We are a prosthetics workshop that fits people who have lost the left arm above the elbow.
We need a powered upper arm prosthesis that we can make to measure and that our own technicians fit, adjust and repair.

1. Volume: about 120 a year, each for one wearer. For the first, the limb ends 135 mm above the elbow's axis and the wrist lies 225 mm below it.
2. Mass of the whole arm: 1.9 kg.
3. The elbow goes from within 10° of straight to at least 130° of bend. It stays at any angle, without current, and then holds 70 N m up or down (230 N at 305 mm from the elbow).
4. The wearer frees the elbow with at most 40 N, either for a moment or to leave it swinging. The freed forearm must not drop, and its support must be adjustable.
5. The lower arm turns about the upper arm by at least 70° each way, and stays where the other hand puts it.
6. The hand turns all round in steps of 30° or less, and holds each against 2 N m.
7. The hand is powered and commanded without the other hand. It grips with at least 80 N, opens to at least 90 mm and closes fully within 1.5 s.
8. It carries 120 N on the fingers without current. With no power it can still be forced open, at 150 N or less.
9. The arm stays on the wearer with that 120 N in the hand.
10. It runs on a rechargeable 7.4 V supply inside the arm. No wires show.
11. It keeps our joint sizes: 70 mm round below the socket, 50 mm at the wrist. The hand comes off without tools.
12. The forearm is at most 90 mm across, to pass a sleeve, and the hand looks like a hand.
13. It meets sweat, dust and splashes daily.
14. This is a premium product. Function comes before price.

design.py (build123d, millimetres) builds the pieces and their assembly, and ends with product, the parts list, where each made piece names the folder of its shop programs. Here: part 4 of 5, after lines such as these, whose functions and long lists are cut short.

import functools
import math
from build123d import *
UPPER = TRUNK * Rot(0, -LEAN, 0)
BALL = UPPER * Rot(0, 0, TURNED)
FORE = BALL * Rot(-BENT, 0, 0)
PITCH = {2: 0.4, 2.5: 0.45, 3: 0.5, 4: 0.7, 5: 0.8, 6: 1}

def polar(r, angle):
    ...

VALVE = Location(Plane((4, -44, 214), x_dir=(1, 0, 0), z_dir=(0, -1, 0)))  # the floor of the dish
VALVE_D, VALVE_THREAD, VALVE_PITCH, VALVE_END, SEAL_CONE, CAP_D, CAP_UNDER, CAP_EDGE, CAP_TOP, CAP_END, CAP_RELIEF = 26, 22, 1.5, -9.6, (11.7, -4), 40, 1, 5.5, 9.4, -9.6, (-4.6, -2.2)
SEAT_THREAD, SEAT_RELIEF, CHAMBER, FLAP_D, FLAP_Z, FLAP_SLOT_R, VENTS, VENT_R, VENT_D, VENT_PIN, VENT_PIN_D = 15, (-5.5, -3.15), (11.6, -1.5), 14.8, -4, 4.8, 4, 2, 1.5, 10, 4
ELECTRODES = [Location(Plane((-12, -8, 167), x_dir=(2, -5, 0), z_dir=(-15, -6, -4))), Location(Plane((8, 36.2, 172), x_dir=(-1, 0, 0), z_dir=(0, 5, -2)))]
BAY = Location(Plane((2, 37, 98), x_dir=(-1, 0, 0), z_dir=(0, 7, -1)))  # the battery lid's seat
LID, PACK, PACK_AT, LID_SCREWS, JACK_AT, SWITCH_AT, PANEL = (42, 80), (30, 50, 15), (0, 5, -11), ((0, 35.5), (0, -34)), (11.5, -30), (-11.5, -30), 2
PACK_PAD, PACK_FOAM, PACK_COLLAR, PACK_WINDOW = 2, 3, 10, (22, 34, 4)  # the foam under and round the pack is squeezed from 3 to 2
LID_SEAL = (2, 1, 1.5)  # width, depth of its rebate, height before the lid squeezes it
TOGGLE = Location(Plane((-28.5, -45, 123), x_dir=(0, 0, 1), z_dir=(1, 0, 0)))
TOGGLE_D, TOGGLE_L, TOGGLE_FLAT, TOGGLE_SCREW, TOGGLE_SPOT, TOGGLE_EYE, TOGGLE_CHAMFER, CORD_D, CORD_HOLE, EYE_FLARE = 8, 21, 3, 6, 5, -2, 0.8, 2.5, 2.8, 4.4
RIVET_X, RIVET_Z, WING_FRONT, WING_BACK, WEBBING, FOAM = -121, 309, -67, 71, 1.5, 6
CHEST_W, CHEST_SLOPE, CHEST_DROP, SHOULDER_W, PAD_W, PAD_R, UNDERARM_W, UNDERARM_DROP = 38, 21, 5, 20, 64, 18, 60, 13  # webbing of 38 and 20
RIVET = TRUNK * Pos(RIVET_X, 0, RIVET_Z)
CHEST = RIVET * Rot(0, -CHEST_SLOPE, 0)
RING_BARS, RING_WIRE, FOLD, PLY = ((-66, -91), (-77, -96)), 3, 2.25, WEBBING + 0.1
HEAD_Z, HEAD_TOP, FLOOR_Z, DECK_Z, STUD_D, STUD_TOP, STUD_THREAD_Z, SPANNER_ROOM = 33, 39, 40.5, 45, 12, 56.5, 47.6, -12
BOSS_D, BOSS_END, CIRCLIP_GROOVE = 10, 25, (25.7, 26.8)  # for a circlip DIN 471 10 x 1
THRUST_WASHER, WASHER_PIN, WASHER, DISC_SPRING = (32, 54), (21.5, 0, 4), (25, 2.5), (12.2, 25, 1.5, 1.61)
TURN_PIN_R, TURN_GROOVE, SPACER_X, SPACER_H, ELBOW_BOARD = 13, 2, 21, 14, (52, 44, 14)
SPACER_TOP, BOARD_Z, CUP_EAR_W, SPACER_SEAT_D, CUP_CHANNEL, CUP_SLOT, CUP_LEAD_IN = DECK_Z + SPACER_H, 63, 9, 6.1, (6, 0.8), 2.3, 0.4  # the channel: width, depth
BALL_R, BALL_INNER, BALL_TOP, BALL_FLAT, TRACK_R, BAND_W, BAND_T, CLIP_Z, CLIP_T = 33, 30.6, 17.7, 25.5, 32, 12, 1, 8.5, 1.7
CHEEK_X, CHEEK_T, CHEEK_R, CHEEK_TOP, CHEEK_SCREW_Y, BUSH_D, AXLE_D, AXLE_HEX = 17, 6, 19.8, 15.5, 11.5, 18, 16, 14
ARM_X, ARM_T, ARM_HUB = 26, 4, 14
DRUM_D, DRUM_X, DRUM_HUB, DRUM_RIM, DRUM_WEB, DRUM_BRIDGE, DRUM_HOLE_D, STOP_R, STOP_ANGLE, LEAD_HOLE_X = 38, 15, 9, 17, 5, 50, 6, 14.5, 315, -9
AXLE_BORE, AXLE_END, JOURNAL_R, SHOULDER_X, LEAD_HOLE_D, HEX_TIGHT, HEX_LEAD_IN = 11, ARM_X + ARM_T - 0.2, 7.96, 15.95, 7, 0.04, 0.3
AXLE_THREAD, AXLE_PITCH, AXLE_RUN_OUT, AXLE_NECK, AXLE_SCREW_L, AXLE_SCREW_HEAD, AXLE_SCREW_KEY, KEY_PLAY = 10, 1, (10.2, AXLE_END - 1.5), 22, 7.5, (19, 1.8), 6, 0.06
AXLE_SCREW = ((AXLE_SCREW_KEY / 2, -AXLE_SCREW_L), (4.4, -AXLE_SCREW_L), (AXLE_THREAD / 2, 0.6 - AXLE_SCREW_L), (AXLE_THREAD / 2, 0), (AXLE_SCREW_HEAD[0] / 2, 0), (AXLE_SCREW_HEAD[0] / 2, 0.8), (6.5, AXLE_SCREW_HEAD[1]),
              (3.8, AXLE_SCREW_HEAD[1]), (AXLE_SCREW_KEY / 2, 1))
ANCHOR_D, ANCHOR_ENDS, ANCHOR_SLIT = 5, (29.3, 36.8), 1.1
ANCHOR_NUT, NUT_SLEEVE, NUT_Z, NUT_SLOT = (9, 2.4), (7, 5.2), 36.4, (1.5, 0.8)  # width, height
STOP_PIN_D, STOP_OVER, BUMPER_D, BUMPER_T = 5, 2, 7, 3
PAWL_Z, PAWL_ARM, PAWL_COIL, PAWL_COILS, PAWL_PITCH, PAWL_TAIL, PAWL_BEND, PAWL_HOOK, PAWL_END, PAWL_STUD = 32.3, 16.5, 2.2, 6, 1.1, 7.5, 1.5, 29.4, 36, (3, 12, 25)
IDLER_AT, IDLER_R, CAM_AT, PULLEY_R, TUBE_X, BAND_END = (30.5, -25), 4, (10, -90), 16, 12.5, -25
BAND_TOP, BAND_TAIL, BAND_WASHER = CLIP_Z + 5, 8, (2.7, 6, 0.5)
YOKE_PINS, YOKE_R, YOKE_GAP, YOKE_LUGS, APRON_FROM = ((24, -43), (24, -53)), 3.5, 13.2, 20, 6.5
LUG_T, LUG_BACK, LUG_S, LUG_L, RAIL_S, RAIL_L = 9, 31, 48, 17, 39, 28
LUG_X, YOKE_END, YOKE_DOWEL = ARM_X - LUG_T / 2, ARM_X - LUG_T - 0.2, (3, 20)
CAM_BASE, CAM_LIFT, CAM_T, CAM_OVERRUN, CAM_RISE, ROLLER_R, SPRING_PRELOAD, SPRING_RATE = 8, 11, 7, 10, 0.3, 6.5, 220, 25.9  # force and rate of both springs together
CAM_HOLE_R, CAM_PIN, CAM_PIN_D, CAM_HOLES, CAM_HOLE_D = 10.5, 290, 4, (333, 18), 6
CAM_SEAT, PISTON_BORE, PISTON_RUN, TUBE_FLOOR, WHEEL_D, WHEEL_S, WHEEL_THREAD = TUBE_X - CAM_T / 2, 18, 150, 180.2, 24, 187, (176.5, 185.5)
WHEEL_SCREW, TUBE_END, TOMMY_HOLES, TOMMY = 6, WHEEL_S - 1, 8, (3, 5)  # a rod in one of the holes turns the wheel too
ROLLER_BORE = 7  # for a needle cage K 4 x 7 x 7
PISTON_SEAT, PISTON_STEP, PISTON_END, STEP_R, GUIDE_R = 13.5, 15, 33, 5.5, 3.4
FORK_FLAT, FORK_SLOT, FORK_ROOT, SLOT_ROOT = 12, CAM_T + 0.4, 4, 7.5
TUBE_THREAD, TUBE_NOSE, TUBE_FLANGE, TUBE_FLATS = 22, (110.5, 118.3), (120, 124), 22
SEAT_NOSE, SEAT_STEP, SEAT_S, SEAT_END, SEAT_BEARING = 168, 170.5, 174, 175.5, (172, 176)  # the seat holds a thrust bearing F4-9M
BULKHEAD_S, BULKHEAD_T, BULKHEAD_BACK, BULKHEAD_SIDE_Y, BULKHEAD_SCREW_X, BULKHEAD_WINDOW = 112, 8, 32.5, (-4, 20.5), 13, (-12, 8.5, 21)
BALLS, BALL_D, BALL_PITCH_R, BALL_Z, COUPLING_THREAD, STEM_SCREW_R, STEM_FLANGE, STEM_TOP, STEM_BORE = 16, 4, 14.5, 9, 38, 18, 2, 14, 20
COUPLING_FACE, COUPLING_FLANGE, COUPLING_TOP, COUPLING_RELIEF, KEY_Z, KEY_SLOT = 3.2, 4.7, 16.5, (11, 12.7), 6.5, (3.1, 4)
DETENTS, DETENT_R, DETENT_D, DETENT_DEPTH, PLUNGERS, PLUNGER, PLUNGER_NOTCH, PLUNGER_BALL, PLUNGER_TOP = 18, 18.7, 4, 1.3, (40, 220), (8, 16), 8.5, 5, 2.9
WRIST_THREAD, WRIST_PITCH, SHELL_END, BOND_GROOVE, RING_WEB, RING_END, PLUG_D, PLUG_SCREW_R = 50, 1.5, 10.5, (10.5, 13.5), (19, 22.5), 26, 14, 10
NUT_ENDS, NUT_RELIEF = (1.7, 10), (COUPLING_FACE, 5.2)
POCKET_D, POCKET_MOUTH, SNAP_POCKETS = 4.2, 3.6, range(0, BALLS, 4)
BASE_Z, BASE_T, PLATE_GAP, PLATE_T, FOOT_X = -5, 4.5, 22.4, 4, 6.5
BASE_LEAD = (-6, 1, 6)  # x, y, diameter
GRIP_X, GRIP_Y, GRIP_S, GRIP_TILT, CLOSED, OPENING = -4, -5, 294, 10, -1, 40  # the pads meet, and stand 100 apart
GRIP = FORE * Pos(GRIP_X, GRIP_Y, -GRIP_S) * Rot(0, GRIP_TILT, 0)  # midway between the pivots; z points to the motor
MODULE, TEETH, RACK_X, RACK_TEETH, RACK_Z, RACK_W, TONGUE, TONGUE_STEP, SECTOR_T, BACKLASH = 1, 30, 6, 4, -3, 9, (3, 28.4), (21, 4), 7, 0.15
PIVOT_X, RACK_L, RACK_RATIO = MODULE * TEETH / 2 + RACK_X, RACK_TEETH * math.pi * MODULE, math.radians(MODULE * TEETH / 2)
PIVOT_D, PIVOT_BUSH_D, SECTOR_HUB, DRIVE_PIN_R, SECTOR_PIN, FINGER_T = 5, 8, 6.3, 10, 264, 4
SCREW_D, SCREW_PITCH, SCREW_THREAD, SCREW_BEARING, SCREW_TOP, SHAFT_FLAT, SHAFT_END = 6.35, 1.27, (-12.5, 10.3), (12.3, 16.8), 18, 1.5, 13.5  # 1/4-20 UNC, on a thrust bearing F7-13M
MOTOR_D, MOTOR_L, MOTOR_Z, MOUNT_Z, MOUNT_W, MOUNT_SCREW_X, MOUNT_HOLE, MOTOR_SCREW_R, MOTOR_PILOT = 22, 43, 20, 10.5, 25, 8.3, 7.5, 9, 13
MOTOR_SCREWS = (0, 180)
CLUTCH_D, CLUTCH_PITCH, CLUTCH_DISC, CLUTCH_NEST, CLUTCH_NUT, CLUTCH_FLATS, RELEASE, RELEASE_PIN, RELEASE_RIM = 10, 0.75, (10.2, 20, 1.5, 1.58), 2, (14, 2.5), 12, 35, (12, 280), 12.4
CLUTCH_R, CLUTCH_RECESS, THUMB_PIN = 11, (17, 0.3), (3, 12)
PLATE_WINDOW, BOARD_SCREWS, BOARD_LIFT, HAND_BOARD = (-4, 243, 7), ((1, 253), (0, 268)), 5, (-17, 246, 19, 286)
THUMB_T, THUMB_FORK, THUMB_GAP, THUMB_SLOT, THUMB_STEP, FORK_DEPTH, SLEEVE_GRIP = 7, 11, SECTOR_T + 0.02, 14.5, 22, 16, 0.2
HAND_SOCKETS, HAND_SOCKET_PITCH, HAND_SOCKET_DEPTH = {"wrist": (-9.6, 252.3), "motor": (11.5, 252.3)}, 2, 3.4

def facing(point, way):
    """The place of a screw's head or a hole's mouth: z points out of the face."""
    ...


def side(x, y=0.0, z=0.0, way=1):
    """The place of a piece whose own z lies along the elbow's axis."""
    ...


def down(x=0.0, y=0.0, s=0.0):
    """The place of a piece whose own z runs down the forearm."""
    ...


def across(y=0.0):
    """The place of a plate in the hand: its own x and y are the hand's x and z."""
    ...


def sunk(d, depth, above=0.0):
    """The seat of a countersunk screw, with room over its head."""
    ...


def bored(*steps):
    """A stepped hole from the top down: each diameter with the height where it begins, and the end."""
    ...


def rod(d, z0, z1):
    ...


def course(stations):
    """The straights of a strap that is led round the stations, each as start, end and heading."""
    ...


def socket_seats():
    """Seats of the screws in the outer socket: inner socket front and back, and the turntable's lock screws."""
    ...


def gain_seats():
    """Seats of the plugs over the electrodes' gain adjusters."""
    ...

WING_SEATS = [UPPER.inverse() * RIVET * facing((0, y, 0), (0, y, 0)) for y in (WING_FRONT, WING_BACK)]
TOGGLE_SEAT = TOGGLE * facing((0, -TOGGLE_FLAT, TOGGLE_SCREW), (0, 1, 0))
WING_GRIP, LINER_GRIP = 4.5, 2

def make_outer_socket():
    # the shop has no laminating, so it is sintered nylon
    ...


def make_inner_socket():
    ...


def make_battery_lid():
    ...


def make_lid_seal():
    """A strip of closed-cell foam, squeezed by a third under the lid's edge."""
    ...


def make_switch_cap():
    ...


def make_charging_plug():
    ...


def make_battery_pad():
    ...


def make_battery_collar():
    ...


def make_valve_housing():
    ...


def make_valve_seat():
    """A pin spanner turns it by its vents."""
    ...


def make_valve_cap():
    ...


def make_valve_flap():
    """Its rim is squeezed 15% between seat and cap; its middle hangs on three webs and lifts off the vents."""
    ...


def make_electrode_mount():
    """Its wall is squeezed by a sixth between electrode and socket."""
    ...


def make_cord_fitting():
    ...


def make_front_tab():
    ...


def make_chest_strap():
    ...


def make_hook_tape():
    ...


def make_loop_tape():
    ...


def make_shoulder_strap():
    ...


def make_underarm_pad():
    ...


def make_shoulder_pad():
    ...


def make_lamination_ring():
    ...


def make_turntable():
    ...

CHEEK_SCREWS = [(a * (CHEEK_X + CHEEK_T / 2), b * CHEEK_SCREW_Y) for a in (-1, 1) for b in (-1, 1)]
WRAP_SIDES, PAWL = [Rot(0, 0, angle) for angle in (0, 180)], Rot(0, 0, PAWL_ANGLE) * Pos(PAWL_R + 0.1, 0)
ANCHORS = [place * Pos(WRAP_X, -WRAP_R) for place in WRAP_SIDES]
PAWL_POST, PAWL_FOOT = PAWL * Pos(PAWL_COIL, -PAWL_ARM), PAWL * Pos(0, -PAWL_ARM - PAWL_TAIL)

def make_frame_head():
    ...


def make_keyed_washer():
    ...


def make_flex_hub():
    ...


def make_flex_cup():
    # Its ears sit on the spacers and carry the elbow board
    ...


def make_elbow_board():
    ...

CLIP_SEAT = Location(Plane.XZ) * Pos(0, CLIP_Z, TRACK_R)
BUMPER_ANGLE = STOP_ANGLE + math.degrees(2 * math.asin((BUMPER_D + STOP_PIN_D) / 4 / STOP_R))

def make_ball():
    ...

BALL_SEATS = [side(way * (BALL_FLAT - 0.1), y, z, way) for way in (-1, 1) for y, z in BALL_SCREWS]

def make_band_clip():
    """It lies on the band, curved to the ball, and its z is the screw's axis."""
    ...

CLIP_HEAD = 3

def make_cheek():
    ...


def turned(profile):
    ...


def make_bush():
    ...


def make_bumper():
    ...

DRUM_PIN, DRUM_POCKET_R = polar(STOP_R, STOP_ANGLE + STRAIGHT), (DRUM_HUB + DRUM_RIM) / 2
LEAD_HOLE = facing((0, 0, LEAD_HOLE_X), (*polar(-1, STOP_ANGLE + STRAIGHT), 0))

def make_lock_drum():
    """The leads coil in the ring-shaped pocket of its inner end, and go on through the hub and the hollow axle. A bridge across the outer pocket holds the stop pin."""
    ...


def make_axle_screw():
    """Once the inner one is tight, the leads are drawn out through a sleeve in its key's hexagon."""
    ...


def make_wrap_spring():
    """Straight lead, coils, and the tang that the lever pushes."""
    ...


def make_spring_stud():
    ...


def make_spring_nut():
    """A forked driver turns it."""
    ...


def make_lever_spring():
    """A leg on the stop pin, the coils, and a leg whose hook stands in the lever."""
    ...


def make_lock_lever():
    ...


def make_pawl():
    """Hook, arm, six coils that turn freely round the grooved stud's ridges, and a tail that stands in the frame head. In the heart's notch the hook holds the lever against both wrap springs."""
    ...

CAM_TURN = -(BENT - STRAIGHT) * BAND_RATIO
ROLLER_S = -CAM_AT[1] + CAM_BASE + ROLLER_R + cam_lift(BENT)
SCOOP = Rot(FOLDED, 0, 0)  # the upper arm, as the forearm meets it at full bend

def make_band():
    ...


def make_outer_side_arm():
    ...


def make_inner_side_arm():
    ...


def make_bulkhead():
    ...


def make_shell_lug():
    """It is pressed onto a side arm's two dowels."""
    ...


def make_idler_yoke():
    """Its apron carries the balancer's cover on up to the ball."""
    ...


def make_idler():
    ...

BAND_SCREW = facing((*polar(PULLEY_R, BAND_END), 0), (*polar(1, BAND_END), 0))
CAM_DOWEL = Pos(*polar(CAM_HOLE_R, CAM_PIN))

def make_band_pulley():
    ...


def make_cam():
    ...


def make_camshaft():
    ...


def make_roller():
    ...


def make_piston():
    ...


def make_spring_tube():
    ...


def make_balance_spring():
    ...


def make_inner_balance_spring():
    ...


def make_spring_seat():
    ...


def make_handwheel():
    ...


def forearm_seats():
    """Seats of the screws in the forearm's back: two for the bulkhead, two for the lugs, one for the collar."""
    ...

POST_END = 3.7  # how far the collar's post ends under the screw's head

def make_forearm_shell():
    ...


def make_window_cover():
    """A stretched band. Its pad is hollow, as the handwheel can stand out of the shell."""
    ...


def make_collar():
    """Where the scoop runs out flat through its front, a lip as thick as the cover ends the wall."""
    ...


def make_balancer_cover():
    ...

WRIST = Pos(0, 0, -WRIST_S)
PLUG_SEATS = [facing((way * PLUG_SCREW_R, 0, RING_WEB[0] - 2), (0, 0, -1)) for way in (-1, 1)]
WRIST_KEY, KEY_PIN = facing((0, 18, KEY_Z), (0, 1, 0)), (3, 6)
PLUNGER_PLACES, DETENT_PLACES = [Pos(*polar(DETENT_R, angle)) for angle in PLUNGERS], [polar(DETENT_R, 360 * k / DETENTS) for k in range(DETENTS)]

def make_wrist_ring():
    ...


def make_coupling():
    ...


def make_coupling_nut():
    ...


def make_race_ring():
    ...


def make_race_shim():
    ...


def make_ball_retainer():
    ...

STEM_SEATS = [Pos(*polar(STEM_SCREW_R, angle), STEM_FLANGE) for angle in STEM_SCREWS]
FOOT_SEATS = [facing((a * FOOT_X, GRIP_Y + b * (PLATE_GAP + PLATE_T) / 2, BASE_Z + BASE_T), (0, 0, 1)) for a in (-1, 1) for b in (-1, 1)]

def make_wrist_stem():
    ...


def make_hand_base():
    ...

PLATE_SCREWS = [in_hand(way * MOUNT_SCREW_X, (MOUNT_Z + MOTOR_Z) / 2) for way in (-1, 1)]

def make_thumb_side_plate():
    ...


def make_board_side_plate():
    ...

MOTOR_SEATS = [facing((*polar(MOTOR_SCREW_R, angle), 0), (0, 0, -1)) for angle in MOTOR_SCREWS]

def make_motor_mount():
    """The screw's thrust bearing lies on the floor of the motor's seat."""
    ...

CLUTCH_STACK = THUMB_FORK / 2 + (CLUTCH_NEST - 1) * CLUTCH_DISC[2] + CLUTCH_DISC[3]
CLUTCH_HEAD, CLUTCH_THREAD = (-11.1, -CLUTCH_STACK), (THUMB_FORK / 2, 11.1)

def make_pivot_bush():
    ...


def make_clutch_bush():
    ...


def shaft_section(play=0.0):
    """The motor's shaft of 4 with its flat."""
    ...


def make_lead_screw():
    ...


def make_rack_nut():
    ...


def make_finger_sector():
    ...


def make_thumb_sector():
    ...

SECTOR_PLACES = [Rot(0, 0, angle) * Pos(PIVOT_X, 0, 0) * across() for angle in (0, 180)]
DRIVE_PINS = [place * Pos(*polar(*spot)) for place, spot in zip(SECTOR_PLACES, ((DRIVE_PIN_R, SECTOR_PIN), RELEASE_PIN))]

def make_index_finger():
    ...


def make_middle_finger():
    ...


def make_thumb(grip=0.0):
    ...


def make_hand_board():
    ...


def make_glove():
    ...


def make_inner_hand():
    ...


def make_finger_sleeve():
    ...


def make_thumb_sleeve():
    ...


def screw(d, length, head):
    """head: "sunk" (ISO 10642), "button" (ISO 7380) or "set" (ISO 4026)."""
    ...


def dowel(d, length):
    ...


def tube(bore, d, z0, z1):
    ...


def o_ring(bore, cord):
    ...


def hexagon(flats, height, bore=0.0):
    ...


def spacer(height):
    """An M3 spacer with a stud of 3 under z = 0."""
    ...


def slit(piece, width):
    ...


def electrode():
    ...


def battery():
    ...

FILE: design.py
def strap_ring():
    gap, bar = math.dist(*RING_BARS), (CHEST_W + RING_WIRE) / 2 + 0.2
    with BuildPart() as ring:
        with BuildLine():
            FilletPolyline((-gap / 2, -bar), (gap / 2, -bar), (gap / 2, bar), (-gap / 2, bar), radius=2, close=True)
        with BuildSketch(Plane.XZ):
            with Locations((gap / 2, 0)):
                Circle(RING_WIRE / 2)
        sweep()
    return ring.part


def binding_post(length):
    return turned(((0, 1.9), (2.5, 1.6), (4.5, 0.9), (5.5, 0.3), (5.5, 0), (2.5, 0), (2.5, -length), (2, -length), (2, -0.2), (0, -0.2)))


def gear_motor():
    with BuildPart() as motor:
        add([rod(MOTOR_D, 0, MOTOR_L), rod(MOTOR_PILOT - 0.02, -1.4, 0)])
        add([rod(4.06, -2, 6), *(rod(2, -4, 0).moved(seat) for seat in MOTOR_SEATS)], mode=Mode.SUBTRACT)
    return motor.part


def motor_shaft():
    with BuildPart() as shaft:
        extrude(shaft_section().moved(Pos(0, 0, SHAFT_END - MOTOR_Z)), 12, dir=(0, 0, 1))
    return shaft.part


def disc_spring(bore, d, t, height):
    return turned(((bore / 2, height - t), (d / 2, 0), (d / 2, t), (bore / 2, height)))


def thrust_washer():
    with BuildPart() as washer:
        add(tube(*THRUST_WASHER, HEAD_TOP, FLOOR_Z))
        with Locations(WASHER_PIN[:2]):
            Hole(WASHER_PIN[2] / 2 + 0.1)
    return washer.part


def coaxial_plug():
    with BuildPart() as plug:
        add([rod(6, 5, RING_WEB[0]), rod(27, RING_WEB[0] - 2, RING_WEB[0]), rod(PLUG_D, RING_WEB[0], RING_END)])
        add([sunk(2.5, 2).moved(seat) for seat in PLUG_SEATS], mode=Mode.SUBTRACT)
    return plug.part


PLUNGER_CENTRE = COUPLING_FACE - math.sqrt(PLUNGER_BALL ** 2 - DETENT_D ** 2) / 2
PLUNGER_FLOOR = PLUNGER_TOP - PLUNGER[1] + 3


def plunger():
    with BuildPart() as body:
        add(bored((PLUNGER[0], PLUNGER_TOP), PLUNGER_TOP - PLUNGER[1]))
        add(turned(((0, PLUNGER_FLOOR), (2.52, PLUNGER_FLOOR), (2.52, PLUNGER_TOP - 0.6), (2.3, PLUNGER_TOP), (0, PLUNGER_TOP))), mode=Mode.SUBTRACT)
        add(hexagon(4, 2.4).moved(Pos(0, 0, PLUNGER_TOP - PLUNGER[1])), mode=Mode.SUBTRACT)
    return body.part


def at(place, *point):
    return [round(v, 3) for v in (place * Pos(*point)).position]


def way(place, *direction):
    return [round(b - a, 5) for a, b in zip(place.position, (place * Pos(*direction)).position)]


if __name__ == "__main__":
    screws = functools.cache(screw)
    pins = functools.cache(dowel)
    insert_m25, insert_m3, insert_m4 = tube(2.5, 3.5, -4, 0), tube(3, 4, -4, 0), tube(4, 5, -5, 0)
    cheek, bush, mount, wrap_spring, stud, nut = make_cheek(), make_bush(), make_electrode_mount(), make_wrap_spring(), make_spring_stud(), make_spring_nut()
    axle_screw, lug = make_axle_screw(), make_shell_lug()
    sensor, wrist_ball, tall_spacer, short_spacer = electrode(), Solid.make_sphere(BALL_D / 2), spacer(SPACER_H), spacer(BOARD_LIFT)
    inner_695, outer_695, clutch_disc = tube(5, 7.6, 0, 4), tube(7.7, 13, 0, 4), disc_spring(*CLUTCH_DISC)
    plunger_body, plunger_ball, plunger_spring = plunger(), Solid.make_sphere(PLUNGER_BALL / 2), tube(3, 4.8, PLUNGER_FLOOR, PLUNGER_CENTRE - 2)
    gain_plug = turned(((0, 0.8), (3, 0.8), (3.5, 0), (2.55, 0), (2.55, -2.5), (2.2, -3), (0, -3)))
    valve, bay, wrist = UPPER * VALVE, UPPER * BAY, FORE * WRIST
    drum, plungers = FORE * side(0), [wrist * place for place in PLUNGER_PLACES]
    cam = FORE * side(0, *CAM_AT) * Rot(0, 0, CAM_TURN)
    spring_line, roller = FORE * down(TUBE_X, CAM_AT[0]), FORE * side(TUBE_X, CAM_AT[0], -ROLLER_S)
    bulkhead = FORE * Pos(0, 0, -BULKHEAD_S - BULKHEAD_T)
    cam_bearings = [FORE * side(x, *CAM_AT) for x in (-ARM_X - ARM_T, ARM_X)]
    plates = [FORE * across(GRIP_Y - PLATE_GAP / 2), FORE * across(GRIP_Y + PLATE_GAP / 2 + PLATE_T)]
    plate_screws = [[plate * facing((*spot, outer), (0, 0, outer - 1)) for spot in PLATE_SCREWS] for plate, outer in zip(plates, (PLATE_T, 0))]
    board_posts = [plates[1] * facing((x, -s, 0), (0, 0, -1)) for x, s in BOARD_SCREWS]
    hand_board = FORE * Location(Plane((0, GRIP_Y + PLATE_GAP / 2 + PLATE_T + BOARD_LIFT, 0), x_dir=(1, 0, 0), z_dir=(0, 1, 0)))
    elbow_board = UPPER * Pos(0, 0, BOARD_Z)
    arm_screws = [FORE * side(w * (ARM_X + ARM_T), y, -BULKHEAD_S - BULKHEAD_T / 2, w) for w in (-1, 1) for y in BULKHEAD_SIDE_Y]
    ring_middle = (Vector(*RING_BARS[0]) + Vector(*RING_BARS[1])) / 2 - Vector(0, 0, CHEST_DROP)
    post_heads = [UPPER * seat * Pos(0, 0, depth) for seat, depth in zip(WING_SEATS, (2 * WEBBING + PLY, 2 * WEBBING))]
    ball_places = [wrist * Rot(0, 0, 360 * k / BALLS) * Pos(BALL_PITCH_R, 0, BALL_Z) for k in range(BALLS)]
    sectors, motor = [GRIP * place for place in SECTOR_PLACES], GRIP * Pos(0, 0, MOTOR_Z)
    assembly = Compound(children=[
        UPPER * make_outer_socket(),  # Outer socket-1
        UPPER * make_inner_socket(),  # Inner socket-1

        *[UPPER * seat * Pos(0, 0, -LINER_GRIP) * insert_m4 for seat in socket_seats()[:2]],  # Insert M4
        *[UPPER * seat * screws(4, 6, "button") for seat in socket_seats()[:2]],  # Socket screw
        *[UPPER * place * mount for place in ELECTRODES],  # Electrode mount
        *[UPPER * place * sensor for place in ELECTRODES],  # Electrode
        *[UPPER * seat * gain_plug for seat in gain_seats()],  # Gain plug
        valve * make_valve_housing(),  # Valve housing-1
        valve * make_valve_seat(),  # Valve seat-1
        valve * Pos(0, 0, FLAP_Z) * make_valve_flap(),  # Valve flap-1
        valve * make_valve_cap(),  # Valve cap-1
        valve * Pos(0, 0, CAP_RELIEF[1] - 1) * o_ring(19, 2),  # Cap O-ring-1
        valve * Pos(0, 0, CAP_TOP - VENT_PIN) * slit(tube(2.4, VENT_PIN_D, 0, VENT_PIN), 0.8),  # Vent pin-1
        bay * Pos(*PACK_AT) * Pos(0, 0, -PACK_PAD) * make_battery_pad(),  # Battery pad-1
        bay * Pos(*PACK_AT) * battery(),  # Battery-1
        bay * Pos(*PACK_AT) * Pos(0, 0, 1) * make_battery_collar(),  # Battery collar-1
        bay * make_battery_lid(),  # Battery lid-1
        bay * Pos(0, 0, -LID_SEAL[1]) * make_lid_seal(),  # Lid seal-1
        bay * Pos(*SWITCH_AT, PANEL) * make_switch_cap(),  # Switch cap-1
        bay * Pos(*JACK_AT, PANEL) * make_charging_plug(),  # Charging plug-1
        bay * Pos(*JACK_AT, PANEL) * turned(((0, -13), (3.25, -13), (3.25, -8), (4, -8), (4, 0), (5, 0), (5, 2), (2.8, 2), (2.8, -7), (1, -7), (1, 0), (0, 0))),  # Charging socket-1
        bay * Pos(*JACK_AT, -1.6) * hexagon(10, 1.6, 8),  # Charging socket nut-1
        bay * Pos(*SWITCH_AT, PANEL) * turned(((0, -14), (3, -14), (3, -8), (3.5, -8), (3.5, 0), (5.5, 0), (5.5, 1.5), (2, 1.5), (2, 3), (0, 3))),  # Main switch-1
        bay * Pos(*SWITCH_AT, -1.6) * hexagon(9, 1.6, 7),  # Main switch nut-1
        *[bay * Pos(*spot) * insert_m3 for spot in LID_SCREWS],  # Insert M3
        *[bay * Pos(*spot, 5) * screws(3, 10, "sunk") for spot in LID_SCREWS],  # Sunk screw M3x10
        UPPER * TOGGLE * make_cord_fitting(),  # Cord fitting-1
        UPPER * TOGGLE_SEAT * insert_m25,  # Insert M2.5-1
        UPPER * TOGGLE_SEAT * Pos(0, 0, 2 * TOGGLE_FLAT) * screws(2.5, 10, "button"),  # Fitting screw-1
        RIVET * side(0) * make_shoulder_strap(),  # Shoulder strap-1
        RIVET * side(0) * make_shoulder_pad(),  # Shoulder pad-1
        CHEST * make_front_tab(),  # Front tab-1
        CHEST * Pos(ring_middle) * Rot(0, 0, course([(*p, 0) for p in RING_BARS])[0][2]) * Rot(90, 0, 0) * strap_ring(),  # Strap ring-1
        CHEST * make_chest_strap(),  # Chest strap-1
        CHEST * make_hook_tape(),  # Hook tape-1
        CHEST * make_loop_tape(),  # Loop tape-1
        CHEST * make_underarm_pad(),  # Underarm pad-1
        *[head * binding_post(5.5) for head in post_heads],  # Binding post
        *[UPPER * seat * facing((0, 0, -3), (0, 0, -1)) * screws(4, 5, "button") for seat in WING_SEATS],  # Post screw
        UPPER * make_lamination_ring(),  # Lamination ring-1
        UPPER * make_turntable(),  # Turntable-1
        *[UPPER * seat * screws(4, 14, "sunk") for seat in socket_seats()[2:]],  # Turntable lock screw
        *[UPPER * Pos(w * SPACER_X, 0, DECK_Z) * tall_spacer for w in (-1, 1)],  # Tall spacer
        BALL * make_flex_hub(),  # Flex hub-1
        UPPER * make_flex_cup(),  # Flex cup-1
        elbow_board * make_elbow_board(),  # Elbow board-1
        *[elbow_board * Pos(w * SPACER_X, 0, 1.6) * screws(3, 10, "button") for w in (-1, 1)],  # Cup screw
        BALL * make_frame_head(),  # Frame head-1
        BALL * tube(6, 7.1, BOSS_END + 0.5, STUD_TOP - 0.5),  # Stud sleeve-1
        BALL * thrust_washer(),  # Thrust washer-1
        BALL * Pos(*WASHER_PIN[:2], FLOOR_Z - 6.4) * pins(WASHER_PIN[2], 6),  # Washer dowel-1
        BALL * Pos(0, 0, DECK_Z) * make_keyed_washer(),  # Keyed washer-1
        BALL * Pos(0, 0, DECK_Z + WASHER[1]) * disc_spring(*DISC_SPRING),  # Disc spring-1
        BALL * Pos(0, 0, DECK_Z + WASHER[1] + DISC_SPRING[3]) * hexagon(18, 6, STUD_D),  # Friction nut-1
        BALL * Pos(0, TURN_PIN_R, FLOOR_Z + TURN_GROOVE - 16.2) * pins(STOP_PIN_D, 16),  # Stop pin-1
        *[BALL * side(x) * cheek for x in (-CHEEK_X - CHEEK_T, CHEEK_X)],  # Cheek
        *[BALL * Pos(x, y, HEAD_TOP - 0.2) * screws(4, 14, "sunk") for x, y in CHEEK_SCREWS],  # Cheek screw
        *[BALL * side(w * (CHEEK_X - 1), way=w) * bush for w in (-1, 1)],  # Bush
        BALL * side(CHEEK_X + CHEEK_T - BUMPER_T, *polar(STOP_R, BUMPER_ANGLE)) * make_bumper(),  # Bumper-1
        *[BALL * place * side(0) * wrap_spring for place in WRAP_SIDES],  # Wrap spring
        *[BALL * place * stud for place in ANCHORS],  # Spring stud
        *[BALL * place * Pos(0, 0, NUT_Z) * nut for place in ANCHORS],  # Spring nut
        BALL * PAWL * make_pawl(),  # Pawl-1
        BALL * PAWL_POST * Pos(0, 0, PAWL_STUD[2]) * turned(((0, -1.8), (1.4, -1.5), (2.3, -0.8), (2.6, 0), (1.5, 0), (1.5, PAWL_STUD[1] - 0.4), (1.2, PAWL_STUD[1]), (0, PAWL_STUD[1]))),  # Pawl stud-1
        BALL * make_ball(),  # Ball-1
        *[BALL * seat * screws(3, 6, "sunk") for seat in BALL_SEATS],  # Sunk screw M3x6
        BALL * CLIP_SEAT * insert_m3,  # Insert M3-3
        BALL * CLIP_SEAT * make_band_clip(),  # Band clip-1
        BALL * CLIP_SEAT * Pos(0, 0, CLIP_HEAD) * screws(3, 6, "sunk"),  # Clip screw-1
        BALL * make_lock_lever(),  # Lock lever-1
        BALL * make_lever_spring(),  # Lever spring-1
        BALL * Pos(0, 0, CIRCLIP_GROOVE[1] - 1) * slit(tube(9.6, 13.2, 0, 1), 2),  # Circlip-1
        drum * make_lock_drum(),  # Lock drum-1
        drum * LEAD_HOLE * tube(6, 7.1, AXLE_BORE / 2, DRUM_HUB),  # Axle sleeve-1
        drum * Pos(*DRUM_PIN, CHEEK_X + CHEEK_T - 16.2) * pins(STOP_PIN_D, 16),  # Stop pin-2
        FORE * side(-ARM_X - ARM_T) * make_inner_side_arm(),  # Inner side arm-1
        FORE * side(ARM_X) * make_outer_side_arm(),  # Outer side arm-1
        *[FORE * side(w * (ARM_X + ARM_T), way=w) * axle_screw for w in (-1, 1)],  # Axle screw
        FORE * side(-ARM_X - ARM_T, way=-1) * tube(5, 6.1, -AXLE_SCREW_L, AXLE_SCREW[-1][1]),  # Screw sleeve-1
        *[FORE * side(x) * lug for x in (-ARM_X, ARM_X - LUG_T)],  # Shell lug
        bulkhead * make_bulkhead(),  # Bulkhead-1
        *[place * screws(3, 8, "sunk") for place in arm_screws],  # Sunk screw M3x8
        *[FORE * side(x, *spot) * pins(*YOKE_DOWEL) for x in (-ARM_X - ARM_T, ARM_X + ARM_T - YOKE_DOWEL[1]) for spot in YOKE_PINS],  # Yoke dowel
        FORE * side(0) * make_idler_yoke(),  # Idler yoke-1
        FORE * side(-YOKE_LUGS / 2, *IDLER_AT) * pins(3, YOKE_LUGS),  # Idler pin-1
        FORE * side(0, *IDLER_AT) * make_idler(),  # Idler-1
        *[place * outer_695 for place in cam_bearings],  # Cam bearing outer
        *[place * inner_695 for place in cam_bearings],  # Cam bearing inner
        cam * make_camshaft(),  # Camshaft-1
        cam * Pos(0, 0, CAM_SEAT) * make_cam(),  # Cam-1
        cam * make_band_pulley(),  # Band pulley-1
        cam * CAM_DOWEL * Pos(0, 0, CAM_SEAT + CAM_T - 16) * pins(CAM_PIN_D, 16),  # Cam dowel-1
        cam * BAND_SCREW * Pos(0, 0, BAND_T) * tube(*BAND_WASHER[:2], 0, BAND_WASHER[2]),  # Band washer-1
        cam * BAND_SCREW * Pos(0, 0, BAND_T + BAND_WASHER[2]) * screws(2.5, 8, "button"),  # Band screw-1
        BALL * side(0) * make_band(),  # Band-1
        spring_line * Pos(0, 0, ROLLER_S) * make_piston(),  # Piston-1
        roller * Pos(0, 0, -FORK_FLAT / 2) * pins(4, FORK_FLAT),  # Roller pin-1
        roller * tube(4.02, ROLLER_BORE - 0.01, -3.4, 3.4),  # Needle cage-1
        roller * make_roller(),  # Roller-1
        spring_line * make_spring_tube(),  # Spring tube-1
        spring_line * Pos(0, 0, ROLLER_S + PISTON_SEAT) * make_balance_spring(),  # Balance spring-1
        spring_line * Pos(0, 0, ROLLER_S + PISTON_STEP) * make_inner_balance_spring(),  # Inner balance spring-1
        spring_line * make_spring_seat(),  # Spring seat-1
        spring_line * tube(4, 9, *SEAT_BEARING),  # Wheel bearing-1
        spring_line * make_handwheel(),  # Handwheel-1
        FORE * make_forearm_shell(),  # Forearm shell-1
        *[FORE * seat * screws(4, 10, "sunk") for seat in forearm_seats()[:2]],  # Shell screw
        *[FORE * seat * screws(4, 14, "sunk") for seat in forearm_seats()[2:4]],  # Lug screw
        FORE * make_collar(),  # Collar-1
        FORE * forearm_seats()[-1] * Pos(0, 0, -POST_END) * insert_m3,  # Insert M3-4
        FORE * forearm_seats()[-1] * screws(3, 10, "sunk"),  # Collar screw-1
        FORE * SCOOP * make_balancer_cover(),  # Balancer cover-1
        FORE * make_window_cover(),  # Window cover-1
        wrist * make_wrist_ring(),  # Wrist ring-1
        wrist * coaxial_plug(),  # Coaxial plug-1
        *[wrist * seat * screws(2.5, 6, "sunk") for seat in PLUG_SEATS],  # Plug screw
        wrist * make_coupling_nut(),  # Coupling nut-1
        wrist * make_coupling(),  # Coupling-1
        wrist * WRIST_KEY * slit(tube(1.8, KEY_PIN[0], 0, KEY_PIN[1]), 0.6),  # Coupling key-1
        wrist * Pos(0, 0, BALL_Z) * make_race_shim(),  # Race shim-1
        wrist * make_race_ring(),  # Race ring-1
        wrist * make_ball_retainer(),  # Ball retainer-1
        *[place * wrist_ball for place in ball_places],  # Wrist ball
        wrist * make_wrist_stem(),  # Wrist stem-1
        wrist * turned(((0, 3), (9.95, 3), (9.95, STEM_TOP), (3.03, STEM_TOP), (3.03, 4.5), (0, 4.5))),  # Coaxial socket-1
        *[wrist * seat * screws(3, 8, "sunk") for seat in STEM_SEATS],  # Stem screw
        wrist * make_hand_base(),  # Hand base-1
        *[place * plunger_body for place in plungers],  # Plunger
        *[place * plunger_spring for place in plungers],  # Plunger spring
        *[place * Pos(0, 0, PLUNGER_CENTRE) * plunger_ball for place in plungers],  # Plunger ball
        wrist * Pos(*BASE_LEAD[:2]) * tube(5, 6.1, BASE_Z, BASE_Z + BASE_T),  # Base sleeve-1
        *[wrist * seat * screws(2.5, 10, "sunk") for seat in FOOT_SEATS],  # Foot screw
        plates[0] * make_thumb_side_plate(),  # Thumb side plate-1
        plates[1] * make_board_side_plate(),  # Board side plate-1
        plates[1] * Pos(PLATE_WINDOW[0], -PLATE_WINDOW[1]) * tube(6, 7.1, 0, PLATE_T),  # Plate sleeve-1
        *[place * screws(2.5, 8, "sunk") for places in plate_screws for place in places],  # Plate screw
        GRIP * Pos(0, 0, MOUNT_Z) * make_motor_mount(),  # Motor mount-1
        motor * gear_motor(),  # Gear motor-1
        *[GRIP * Pos(0, 0, MOUNT_Z) * seat * screws(2, 12, "sunk") for seat in MOTOR_SEATS],  # Motor screw
        GRIP * tube(7, 13, *SCREW_BEARING),  # Screw bearing-1
        GRIP * tube(5.3, 12, SCREW_TOP, SCREW_TOP + 0.5),  # Screw washer-1
        *[place * Pos(0, 0, -15) * pins(PIVOT_D, 30) for place in sectors],  # Pivot pin
        *[place * short_spacer for place in board_posts],  # Short spacer
        hand_board * make_hand_board(),  # Hand board-1
        *[place * Pos(0, 0, BOARD_LIFT + 1.6) * screws(3, 5, "button") for place in board_posts],  # Board screw
        motor * motor_shaft(),  # Motor shaft-1
        GRIP * make_lead_screw(),  # Lead screw-1
        GRIP * make_rack_nut(),  # Rack nut-1
        sectors[0] * make_finger_sector(),  # Finger sector-1
        sectors[0] * make_pivot_bush(),  # Pivot bush-1
        sectors[1] * make_thumb_sector(),  # Thumb sector-1
        sectors[1] * make_clutch_bush(),  # Clutch bush-1
        *[sectors[1] * facing((0, 0, w * (THUMB_FORK / 2 + k * CLUTCH_DISC[2])), (0, 0, w)) * clutch_disc for w in (-1, 1) for k in range(CLUTCH_NEST)],  # Clutch spring
        sectors[1] * Pos(0, 0, CLUTCH_STACK) * hexagon(*CLUTCH_NUT, CLUTCH_D),  # Clutch nut-1
        GRIP * DRIVE_PINS[0] * Pos(0, 0, -15) * pins(3, 30),  # Finger pin-1
        GRIP * DRIVE_PINS[1] * Pos(0, 0, -THUMB_PIN[1] / 2) * pins(*THUMB_PIN),  # Thumb pin-1
        sectors[0] * make_index_finger(),  # Index finger-1
        sectors[0] * make_middle_finger(),  # Middle finger-1
        GRIP * Pos(-PIVOT_X, 0, 0) * across() * make_thumb(),  # Thumb-1
        FORE * make_inner_hand(),  # Inner hand-1
        FORE * make_finger_sleeve(),  # Finger sleeve-1
        FORE * make_thumb_sleeve(),  # Thumb sleeve-1
        FORE * make_glove(),  # Glove-1
    ])

    made = lambda folder, material, finish, **more: {"folder": folder, "material": material, "finish": finish, **more}
    bought = lambda name, **more: {"bought": name, **more}
    thread = lambda male, d, pitch, z0, z1, x=0.0, y=0.0: {"male": male, "d": d, "pitch": pitch, "from": [x, y, z0], "to": [x, y, z1]}
    copies = lambda name, count, first=1: [f"{name}-{k}" for k in range(first, first + count)]
    plunger_parts = lambda k: [f"{name}-{k}" for name in ("Plunger", "Plunger spring", "Plunger ball")]
    put = lambda names, place, direction, travel: {"put": [names] if isinstance(names, str) else names, "from": way(place, *direction), "travel": travel}
    each = lambda name, places, travel, first=1: [put(f"{name}-{first + k}", place, (0, 0, 1), travel) for k, place in enumerate(places)]
    laid = lambda name, how: {"put": [name], "in_place": how}
    group = lambda name, first, *steps: {"group": name, "steps": [{"put": [first] if isinstance(first, str) else first}, *steps]}
    hinge = lambda name, on, moves, place, axis, **more: {"name": name, "type": "hinge", "on": on, "moves": moves, "at": at(place, 0, 0, 0), "axis": way(place, *axis), **more}
    slide = lambda name, on, moves, place, axis, **more: {**hinge(name, on, moves, place, axis, **more), "type": "slide"}
    via = lambda body, place, point, *direction: [body, at(place, *point), *([way(place, *Vector(*direction).normalized())] if direction else [])]
    contacts = lambda name, count: [(HAND_SOCKETS[name][0] + HAND_SOCKET_PITCH * (k - (count - 1) / 2), HAND_SOCKETS[name][1] + HAND_SOCKET_DEPTH) for k in range(count)]
    X, Y, Z, IN, FRONT, DOWN = (1, 0, 0), (0, 1, 0), (0, 0, 1), (-1, 0, 0), (0, -1, 0), (0, 0, -1)
    ALLOY, HARD_ALLOY, BRONZE = "aluminium 6061-T6", "aluminium 7075-T6", "phosphor bronze"
    CARBON, TAN, PALE, SKIN, WEB = "#26241f paint", "#d6a878 paint", "#f6e2b8 paint", "#f3d7a4 plastic", "#2b2b2b fabric"
    GEAR_MOTOR = "brushed DC motor 22 mm 7.4 V 10 W, 1.1 ohm, with planetary gearbox 24:1"
    SPRING_PLUNGER = "spring plunger M8 x 16 with ball of 5, heavy spring, 47 to 73 N"
    liner_seats, electrodes = [UPPER * seat for seat in socket_seats()[:2]], [UPPER * place for place in ELECTRODES]

    product = {
        "name": "Hybrid above-elbow prosthesis, left",
        "yearly": 120,
        "stands": False, "mounted": ["Outer socket-1"],  # it is worn, and limb and harness hold the socket
        "pieces": {
            "Outer socket": made("outer_socket", "PA12", CARBON),
            "Inner socket": made("inner_socket", "PA12", "#3a3733 paint"),
            "Electrode mount": made("electrode_mount", "silicone", "#d8d8d8 plastic"),
            "Electrode": bought("myoelectric electrode 7.4 V, 27 x 18 x 9.5", finish="white plastic", material="ABS", grams=4.5),
            "Gain plug": bought("blanking plug for a 5 mm hole", finish="black plastic", material="rubber", grams=0.1),
            "Valve housing": made("valve_housing", ALLOY, "black anodised aluminium", threads=[thread(False, VALVE_THREAD, VALVE_PITCH, SEAL_CONE[1], VALVE_END)]),
            "Valve cap": made("valve_cap", "acetal (POM)", "black plastic", threads=[thread(True, VALVE_THREAD, VALVE_PITCH, CAP_END, CAP_RELIEF[0]), thread(False, SEAT_THREAD, 1, CAP_END, SEAT_RELIEF[0])]),
            "Valve seat": made("valve_seat", "acetal (POM)", "black plastic", threads=[thread(True, SEAT_THREAD, 1, CAP_END, FLAP_Z)]),
            "Valve flap": made("valve_flap", "silicone", "#c8c8c8 plastic"),
            "Cap O-ring": bought("ORING 19x2"),
            "Vent pin": bought("slotted spring pin ISO 8752 4 x 10", finish="stainless steel", material="stainless steel 304", grams=0.6),
            "Battery": bought("lithium-ion pack 7.4 V 900 mAh 5 A with protection circuit, thermistor and keyed plug", finish="#2a5caa plastic", grams=48),
            "Battery pad": made("battery_pad", "foam", "black foam"), "Battery collar": made("battery_collar", "foam", "black foam"),
            "Battery lid": made("battery_lid", "PA12", CARBON),
            "Lid seal": made("lid_seal", "foam", "black foam"),
            "Switch cap": made("switch_cap", "silicone", "black plastic"),
            "Charging plug": made("charging_plug", "silicone", "black plastic"),
            "Charging socket": bought("JACK 5.5x2.1"),
            "Charging socket nut": bought("panel nut M8 x 1", finish="nickel", material="brass C360", grams=0.5, threads=[thread(False, 8, 1, 0, 1.6)]),
            "Main switch": bought("latching push switch 12 V 5 A, 7 mm panel hole", finish="black plastic", grams=3, threads=[thread(True, 7, 0.75, 0, -8)]),
            "Main switch nut": bought("panel nut M7 x 0.75", finish="nickel", material="brass C360", grams=0.4, threads=[thread(False, 7, 0.75, 0, 1.6)]),
            "Cord fitting": made("cord_fitting", "brass C360", "brass"),
            "Shoulder strap": made("shoulder_strap", "fabric", WEB),
            "Shoulder pad": made("shoulder_pad", "foam", "#222f88 foam"),
            "Front tab": made("front_tab", "fabric", WEB),
            "Chest strap": made("chest_strap", "fabric", WEB),
            **{f"{kind} tape": bought(f"sew-on {kind.lower()} tape of a hook and loop fastener, 38 wide, cut to {length}", finish=WEB, material="fabric", grams=1.4) for kind, length in (("Hook", 112), ("Loop", 123))},
            "Underarm pad": made("underarm_pad", "foam", "#dcd08a foam"),
            "Strap ring": bought("rectangular strap ring for 38 mm webbing, 3 mm wire", finish="stainless steel", material="stainless steel 304", grams=6),
            "Binding post": bought("binding post M4, 5 x 5.5", finish="nickel", material="brass C360", grams=1.4, threads=[thread(False, 4, 0.7, -5.5, -0.2)]),
            "Lamination ring": made("lamination_ring", ALLOY, "aluminium"),
            "Turntable": made("turntable", HARD_ALLOY, "aluminium"),
            "Tall spacer": bought("spacer M3 x 14, male and female", finish="nickel", material="brass C360", grams=2, threads=[thread(True, 3, 0.5, 0, -3), thread(False, 3, 0.5, SPACER_H, SPACER_H - 6)]),
            "Short spacer": bought("spacer M3 x 5, male and female", finish="nickel", material="brass C360", grams=0.7, threads=[thread(True, 3, 0.5, 0, -3), thread(False, 3, 0.5, BOARD_LIFT, 0.5)]),
            "Flex hub": made("flex_hub", "PA12", "black plastic"), "Flex cup": made("flex_cup", "PA12", "black plastic"),
            "Elbow board": made("elbow_board", "FR4", "green"),
            "Frame head": made("frame_head", HARD_ALLOY, "aluminium"),
            **{f"{name} sleeve": bought(f"silicone sleeving {size}", finish="white plastic", material="silicone", grams=0.2) for name, size in (("Stud", "6 x 0.5"), ("Axle", "6 x 0.5"), ("Screw", "5 x 0.5"), ("Base", "5 x 0.5"), ("Plate", "6 x 0.5"))},

            "Thrust washer": bought("PTFE-lined steel thrust washer 32 x 54 x 1.5 with dowel hole", finish="steel", material="mild steel", grams=16),
            "Keyed washer": made("keyed_washer", BRONZE, "bronze"),
            "Disc spring": bought("disc spring DIN 2093 A 25", finish="blackened steel", material="spring steel", grams=4.4),
            "Friction nut": bought("ISO4035 M12x1"),
            "Cheek": made("cheek", HARD_ALLOY, "aluminium"),
            "Bush": made("bush", BRONZE, "bronze"),
            "Bumper": made("bumper", "rubber", "black rubber"),
            "Wrap spring": made("wrap_spring", "spring steel", "steel"),
            "Spring stud": made("spring_stud", "alloy steel 42CrMo4", "steel", threads=[thread(True, ANCHOR_D, PITCH[ANCHOR_D], *ANCHOR_ENDS[::-1])]),
            "Spring nut": made("spring_nut", "alloy steel 42CrMo4", "steel", threads=[thread(False, ANCHOR_D, PITCH[ANCHOR_D], -NUT_SLEEVE[1], ANCHOR_NUT[1])]),
            "Pawl": made("pawl", "spring steel", "steel", flexible=True),
            "Pawl stud": bought("round head grooved pin ISO 8746 3 x 12", finish="steel", material="mild steel", grams=0.8),
            "Ball": made("ball", "PA12", TAN),
            "Band clip": made("band_clip", "PA12", "#ecd6ae paint"),
            "Band": made("band", "fabric", "#eadfc4 fabric"),
            "Lock lever": made("lock_lever", HARD_ALLOY, "dark grey anodised aluminium"),
            "Lever spring": made("lever_spring", "spring steel", "steel", flexible=True),
            "Lock drum": made("lock_drum", "alloy steel 42CrMo4", "steel", threads=[thread(False, AXLE_THREAD, AXLE_PITCH, w * AXLE_RUN_OUT[1], w * AXLE_NECK) for w in (-1, 1)]),
            "Axle screw": made("axle_screw", "alloy steel 42CrMo4", "blackened steel", threads=[thread(True, AXLE_THREAD, AXLE_PITCH, -AXLE_SCREW_L, -AXLE_PITCH)]),
            "Shell lug": made("shell_lug", HARD_ALLOY, "aluminium"),
            "Circlip": bought("circlip DIN 471 10 x 1", finish="blackened steel", material="spring steel", grams=0.3, flexible=True),
            "Inner side arm": made("inner_side_arm", HARD_ALLOY, TAN),
            "Outer side arm": made("outer_side_arm", HARD_ALLOY, TAN),
            "Bulkhead": made("bulkhead", ALLOY, "aluminium", threads=[thread(False, TUBE_THREAD, 1, 0, BULKHEAD_T, TUBE_X, CAM_AT[0])]),
            "Idler yoke": made("idler_yoke", "PA12", PALE),
            "Idler": made("idler", "acetal (POM)", "#f1e6cc plastic"),
            "Cam bearing outer": bought("BEARING 695"), "Cam bearing inner": bought("BEARING 695"),
            "Roller": made("roller", "bearing steel 100Cr6", "steel"),
            "Needle cage": bought("needle roller and cage assembly K 4 x 7 x 7", finish="steel", material="bearing steel 100Cr6", grams=0.5),
            "Band washer": bought("washer ISO 7089 for M2.5", finish="stainless steel", material="stainless steel 304", grams=0.1),
            "Camshaft": made("camshaft", "alloy steel 42CrMo4", "steel"),
            "Cam": made("cam", "alloy steel 42CrMo4", "steel"),
            "Band pulley": made("band_pulley", "acetal (POM)", "white plastic"),
            "Piston": made("piston", HARD_ALLOY, "dark grey anodised aluminium"),
            "Spring tube": made("spring_tube", ALLOY, "aluminium", threads=[thread(False, WHEEL_SCREW, PITCH[WHEEL_SCREW], TUBE_FLOOR, TUBE_END), thread(True, TUBE_THREAD, 1, *TUBE_NOSE)]),
            "Balance spring": made("balance_spring", "spring steel", "steel"),
            "Inner balance spring": made("inner_balance_spring", "spring steel", "steel"),
            "Spring seat": made("spring_seat", BRONZE, "bronze"),
            "Wheel bearing": bought("thrust ball bearing F4-9M, 4 x 9 x 4", finish="steel", material="bearing steel 100Cr6", grams=1.2),
            "Handwheel": made("handwheel", "stainless steel 303", "stainless steel", threads=[thread(True, WHEEL_SCREW, PITCH[WHEEL_SCREW], *WHEEL_THREAD)]),
            "Forearm shell": made("forearm_shell", "PA12", PALE),
            "Collar": made("collar", "PA12", "#d2ae82 paint"),
            "Balancer cover": made("balancer_cover", "PA12", PALE),
            "Window cover": made("window_cover", "silicone", "#f6e2b8 plastic"),
            "Wrist ring": made("wrist_ring", ALLOY, "aluminium", threads=[thread(True, WRIST_THREAD, WRIST_PITCH, COUPLING_FLANGE, BOND_GROOVE[0])]),
            "Coupling nut": made("coupling_nut", HARD_ALLOY, "dark grey anodised aluminium", threads=[thread(False, WRIST_THREAD, WRIST_PITCH, NUT_ENDS[1], NUT_RELIEF[1])]),
            "Coupling": made("coupling", "alloy steel 42CrMo4", "steel", threads=[thread(False, COUPLING_THREAD, 1, COUPLING_TOP, COUPLING_RELIEF[1])]),
            "Coupling key": bought("slotted spring pin ISO 8752 3 x 6", finish="blackened steel", material="spring steel", grams=0.2),
            "Race ring": made("race_ring", "alloy steel 42CrMo4", "steel", threads=[thread(True, COUPLING_THREAD, 1, COUPLING_RELIEF[1], COUPLING_TOP)]),
            "Race shim": made("race_shim", "stainless steel 304", "stainless steel"),
            "Wrist stem": made("wrist_stem", "alloy steel 42CrMo4", "steel"),
            "Ball retainer": made("ball_retainer", "PA12", "black plastic"),
            "Wrist ball": bought("BALL 4"),
            "Plunger": bought(SPRING_PLUNGER, finish="blackened steel", material="mild steel", grams=3, threads=[thread(True, PLUNGER[0], 1.25, PLUNGER_TOP, PLUNGER_TOP - PLUNGER[1])]),
            "Plunger spring": bought(SPRING_PLUNGER, finish="steel", material="spring steel", grams=0.4), "Plunger ball": bought(SPRING_PLUNGER, finish="steel", material="bearing steel 100Cr6", grams=0.5),
            "Coaxial plug": bought("coaxial slip ring plug, 4 poles, 5 A, with flange and two sockets for flexible circuits", finish="black plastic", grams=6),
            "Coaxial socket": bought("coaxial slip ring socket, 4 poles, 5 A", finish="black plastic", grams=6),
            "Hand base": made("hand_base", HARD_ALLOY, "aluminium"),
            "Thumb side plate": made("thumb_side_plate", HARD_ALLOY, "aluminium"),
            "Board side plate": made("board_side_plate", HARD_ALLOY, "aluminium"),
            "Motor mount": made("motor_mount", HARD_ALLOY, "aluminium"),
            "Gear motor": bought(GEAR_MOTOR, finish="steel", grams=92, threads=[thread(False, 2, 0.4, 0, 4, *polar(MOTOR_SCREW_R, a)) for a in MOTOR_SCREWS]),
            "Motor shaft": bought(GEAR_MOTOR, finish="steel", grams=1.1),
            "Screw bearing": bought("thrust ball bearing F7-13M, 7 x 13 x 4.5", finish="steel", material="bearing steel 100Cr6", grams=2.2),
            "Screw washer": bought("polyamide washer 5.3 x 12 x 0.5", finish="white plastic", grams=0.1),
            "Lead screw": made("lead_screw", "alloy steel 42CrMo4", "steel", threads=[thread(True, SCREW_D, SCREW_PITCH, *SCREW_THREAD)]),
            "Rack nut": made("rack_nut", BRONZE, "bronze", threads=[thread(False, SCREW_D, SCREW_PITCH, RACK_Z, RACK_Z + RACK_L)]),
            "Finger sector": made("finger_sector", "alloy steel 42CrMo4", "steel"),
            "Thumb sector": made("thumb_sector", "alloy steel 42CrMo4", "steel"),
            "Clutch bush": made("clutch_bush", BRONZE, "bronze", threads=[thread(True, CLUTCH_D, CLUTCH_PITCH, *CLUTCH_THREAD[::-1])]),
            "Clutch spring": bought("disc spring DIN 2093 20 x 10.2 x 1.5", finish="blackened steel", material="spring steel", grams=2.7),
            "Clutch nut": bought("flat nut M10 x 0.75, 14 across flats, 2.5 thick", finish="steel", material="mild steel", grams=1.8, threads=[thread(False, CLUTCH_D, CLUTCH_PITCH, 0, CLUTCH_NUT[1])]),
            "Pivot bush": made("pivot_bush", BRONZE, "bronze"),
            "Index finger": made("index_finger", HARD_ALLOY, "aluminium"),
            "Middle finger": made("middle_finger", HARD_ALLOY, "aluminium"),
            "Thumb": made("thumb", HARD_ALLOY, "dark grey anodised aluminium"),
            "Hand board": made("hand_board", "FR4", "green"),
            "Inner hand": made("inner_hand", "silicone", SKIN),
            "Finger sleeve": made("finger_sleeve", "silicone", SKIN),
            "Thumb sleeve": made("thumb_sleeve", "silicone", SKIN),
            "Glove": made("glove", "silicone", SKIN),
            **{name: bought(size, **({"finish": "stainless steel"} if "screw" in name else {})) for name, size in {
                "Insert M2.5": "INSERT M2.5x4", "Insert M3": "INSERT M3x4", "Insert M4": "INSERT M4x5", "Socket screw": "ISO7380 M4x6", "Post screw": "ISO7380 M4x5",
                "Fitting screw": "ISO7380 M2.5x10", "Board screw": "ISO7380 M3x5", "Cup screw": "ISO7380 M3x10", "Band screw": "ISO7380 M2.5x8", "Sunk screw M3x6": "ISO10642 M3x6", "Clip screw": "ISO10642 M3x6",
                "Sunk screw M3x8": "ISO10642 M3x8", "Stem screw": "ISO10642 M3x8", "Sunk screw M3x10": "ISO10642 M3x10", "Turntable lock screw": "ISO10642 M4x14",
                "Collar screw": "ISO10642 M3x10", "Cheek screw": "ISO10642 M4x14", "Shell screw": "ISO10642 M4x10", "Lug screw": "ISO10642 M4x14", "Foot screw": "ISO10642 M2.5x10", "Plate screw": "ISO10642 M2.5x8",
                "Motor screw": "ISO10642 M2x12", "Plug screw": "ISO10642 M2.5x6", "Washer dowel": "ISO2338 4x6", "Idler pin": "ISO2338 3x20",
                "Cam dowel": "ISO2338 4x16"}.items()},
            **{name: bought(f"hardened dowel pin ISO 8734 {d} x {length}", finish="steel", material="bearing steel 100Cr6", grams=round(0.0062 * d * d * length, 1)) for name, d, length in (
                ("Stop pin", STOP_PIN_D, 16), ("Yoke dowel", *YOKE_DOWEL), ("Roller pin", 4, FORK_FLAT), ("Pivot pin", PIVOT_D, 30), ("Finger pin", 3, 30), ("Thumb pin", *THUMB_PIN))}},
        "bodies": {
            "socket": ["Outer socket-1"],
            "ball": ["Frame head-1", "Stud sleeve-1", "Thrust washer-1", "Washer dowel-1", "Keyed washer-1", "Disc spring-1", "Friction nut-1", "Flex hub-1", "Stop pin-1", *copies("Cheek", 2), *copies("Cheek screw", 4), *copies("Bush", 2),
                     "Bumper-1", *copies("Wrap spring", 2), *copies("Spring stud", 2), *copies("Spring nut", 2), "Pawl-1", "Pawl stud-1", "Lever spring-1", "Circlip-1", "Ball-1", *copies("Sunk screw M3x6", 4), "Insert M3-3", "Band clip-1", "Clip screw-1"],
            "lever": ["Lock lever-1"],
            "forearm": ["Lock drum-1", "Axle sleeve-1", "Stop pin-2", "Inner side arm-1", "Outer side arm-1", "Bulkhead-1", *copies("Sunk screw M3x8", 4), *copies("Yoke dowel", 4), "Idler yoke-1", "Idler pin-1", "Band-1", *copies("Cam bearing outer", 2),
                        *copies("Axle screw", 2), "Screw sleeve-1", *copies("Shell lug", 2), *copies("Lug screw", 2),
                        "Spring tube-1", "Balance spring-1", "Inner balance spring-1", "Forearm shell-1", *copies("Shell screw", 2), "Collar-1", "Insert M3-4", "Collar screw-1", "Balancer cover-1", "Window cover-1", "Wrist ring-1", "Coaxial plug-1", *copies("Plug screw", 2),
                        "Coupling nut-1", "Coupling-1", "Coupling key-1", "Race shim-1", "Race ring-1", "Ball retainer-1", *copies("Wrist ball", BALLS)],
            "idler": ["Idler-1"],
            "cam": ["Camshaft-1", "Cam-1", "Band pulley-1", "Cam dowel-1", "Band washer-1", "Band screw-1", *copies("Cam bearing inner", 2)],
            "piston": ["Piston-1", "Roller pin-1"],
            "roller": ["Roller-1", "Needle cage-1"],
            "handwheel": ["Handwheel-1", "Wheel bearing-1", "Spring seat-1"],
            "hand": ["Wrist stem-1", "Coaxial socket-1", *copies("Stem screw", 3), "Hand base-1", *copies("Plunger", 2), *copies("Plunger spring", 2), "Base sleeve-1", *copies("Foot screw", 4), "Thumb side plate-1", "Board side plate-1",
                     "Plate sleeve-1", *copies("Plate screw", 4), "Motor mount-1", "Gear motor-1", *copies("Motor screw", 2), "Screw bearing-1", "Screw washer-1", *copies("Pivot pin", 2),
                     *copies("Short spacer", 2), "Hand board-1", *copies("Board screw", 2), "Inner hand-1", "Glove-1"],
            **{f"ratchet ball {k}": [f"Plunger ball-{k}"] for k in (1, 2)},
            "screw": ["Lead screw-1", "Motor shaft-1"],
            "rack": ["Rack nut-1"],
            "fingers": ["Finger sector-1", "Pivot bush-1", "Finger pin-1", "Index finger-1", "Middle finger-1", "Finger sleeve-1"],
            "thumb sector": ["Thumb sector-1"],
            "thumb": ["Thumb-1", "Thumb pin-1", "Clutch bush-1", *copies("Clutch spring", 2 * CLUTCH_NEST), "Clutch nut-1", "Thumb sleeve-1"]},
        # The knurled inserts are melted in, not pressed. The glove and the window's cover hold by their stretch. The chest strap's end is folded round the ring, and
        # its hook tape is pressed onto the loop tape. Screws in metal, all nuts but the coupling's, the plungers, the spring tube and the race ring get a medium thread locker
        "joins": [
            ["Lamination ring-1", "Outer socket-1", "glue"], ["Valve housing-1", "Inner socket-1", "glue"], ["Vent pin-1", "Valve cap-1", "press"], ["Lid seal-1", "Outer socket-1", "glue"], ["Switch cap-1", "Battery lid-1", "press"], ["Charging plug-1", "Battery lid-1", "press"], *[[plug, "Outer socket-1", "press"] for plug in copies("Gain plug", 2)],
            *[[f"Insert M4-{k}", "Inner socket-1", "press"] for k in (1, 2)], *[[f"Insert M3-{k}", "Outer socket-1", "press"] for k in (1, 2)],
            ["Insert M2.5-1", "Outer socket-1", "press"], ["Insert M3-3", "Ball-1", "press"], ["Insert M3-4", "Collar-1", "press"],
            *[[f"Electrode mount-{k}", other, "press"] for k in (1, 2) for other in ("Inner socket-1", f"Electrode-{k}")],
            ["Shoulder pad-1", "Shoulder strap-1", "glue"], ["Underarm pad-1", "Chest strap-1", "glue"], *[[tape, "Chest strap-1", "sew"] for tape in ("Hook tape-1", "Loop tape-1")],
            *[[pin, "Frame head-1", "press"] for pin in ("Stop pin-1", "Washer dowel-1", "Pawl stud-1")], ["Bumper-1", "Cheek-2", "press"], *[[f"Bush-{k}", f"Cheek-{k}", "press"] for k in (1, 2)],
            ["Stud sleeve-1", "Frame head-1", "press"], ["Axle sleeve-1", "Lock drum-1", "press"], ["Screw sleeve-1", "Axle screw-1", "press"], ["Base sleeve-1", "Hand base-1", "press"], ["Plate sleeve-1", "Board side plate-1", "press"],
            ["Stop pin-2", "Lock drum-1", "press"], *[[f"Spring stud-{k}", f"Wrap spring-{k}", "braze"] for k in (1, 2)],
            *[[name, arm, how] for k, arm in ((1, "Inner side arm-1"), (2, "Outer side arm-1")) for name, how in (*((dowel, "press") for dowel in copies("Yoke dowel", 2, 2 * k - 1)), (f"Cam bearing outer-{k}", "glue"), ("Lock drum-1", "press"))],
            *[[dowel, f"Shell lug-{k}", "press"] for k in (1, 2) for dowel in copies("Yoke dowel", 2, 2 * k - 1)],
            ["Idler pin-1", "Idler yoke-1", "glue"],
            *[[f"Cam bearing inner-{k}", "Camshaft-1", "glue"] for k in (1, 2)], ["Cam-1", "Camshaft-1", "press"], *[["Cam dowel-1", part, "press"] for part in ("Cam-1", "Band pulley-1")],
            ["Roller pin-1", "Piston-1", "press"],
            ["Balancer cover-1", "Collar-1", "glue"], ["Window cover-1", "Forearm shell-1", "press"], ["Wrist ring-1", "Forearm shell-1", "glue"], *[["Ball retainer-1", f"Wrist ball-{k + 1}", "snap"] for k in SNAP_POCKETS],
            ["Coupling key-1", "Coupling-1", "press"], ["Coaxial socket-1", "Wrist stem-1", "glue"],
            *[[f"Pivot pin-{k}", plate, "press"] for k in (1, 2) for plate in ("Thumb side plate-1", "Board side plate-1")],
            *[[pin, part, "press"] for pin in ("Pivot bush-1", "Finger pin-1") for part in ("Finger sector-1", "Index finger-1", "Middle finger-1")],
            ["Thumb pin-1", "Thumb-1", "press"],
            ["Inner hand-1", "Hand base-1", "snap"],
            *[["Glove-1", name, "press"] for name in ("Inner hand-1", "Finger sleeve-1", "Thumb sleeve-1")]],
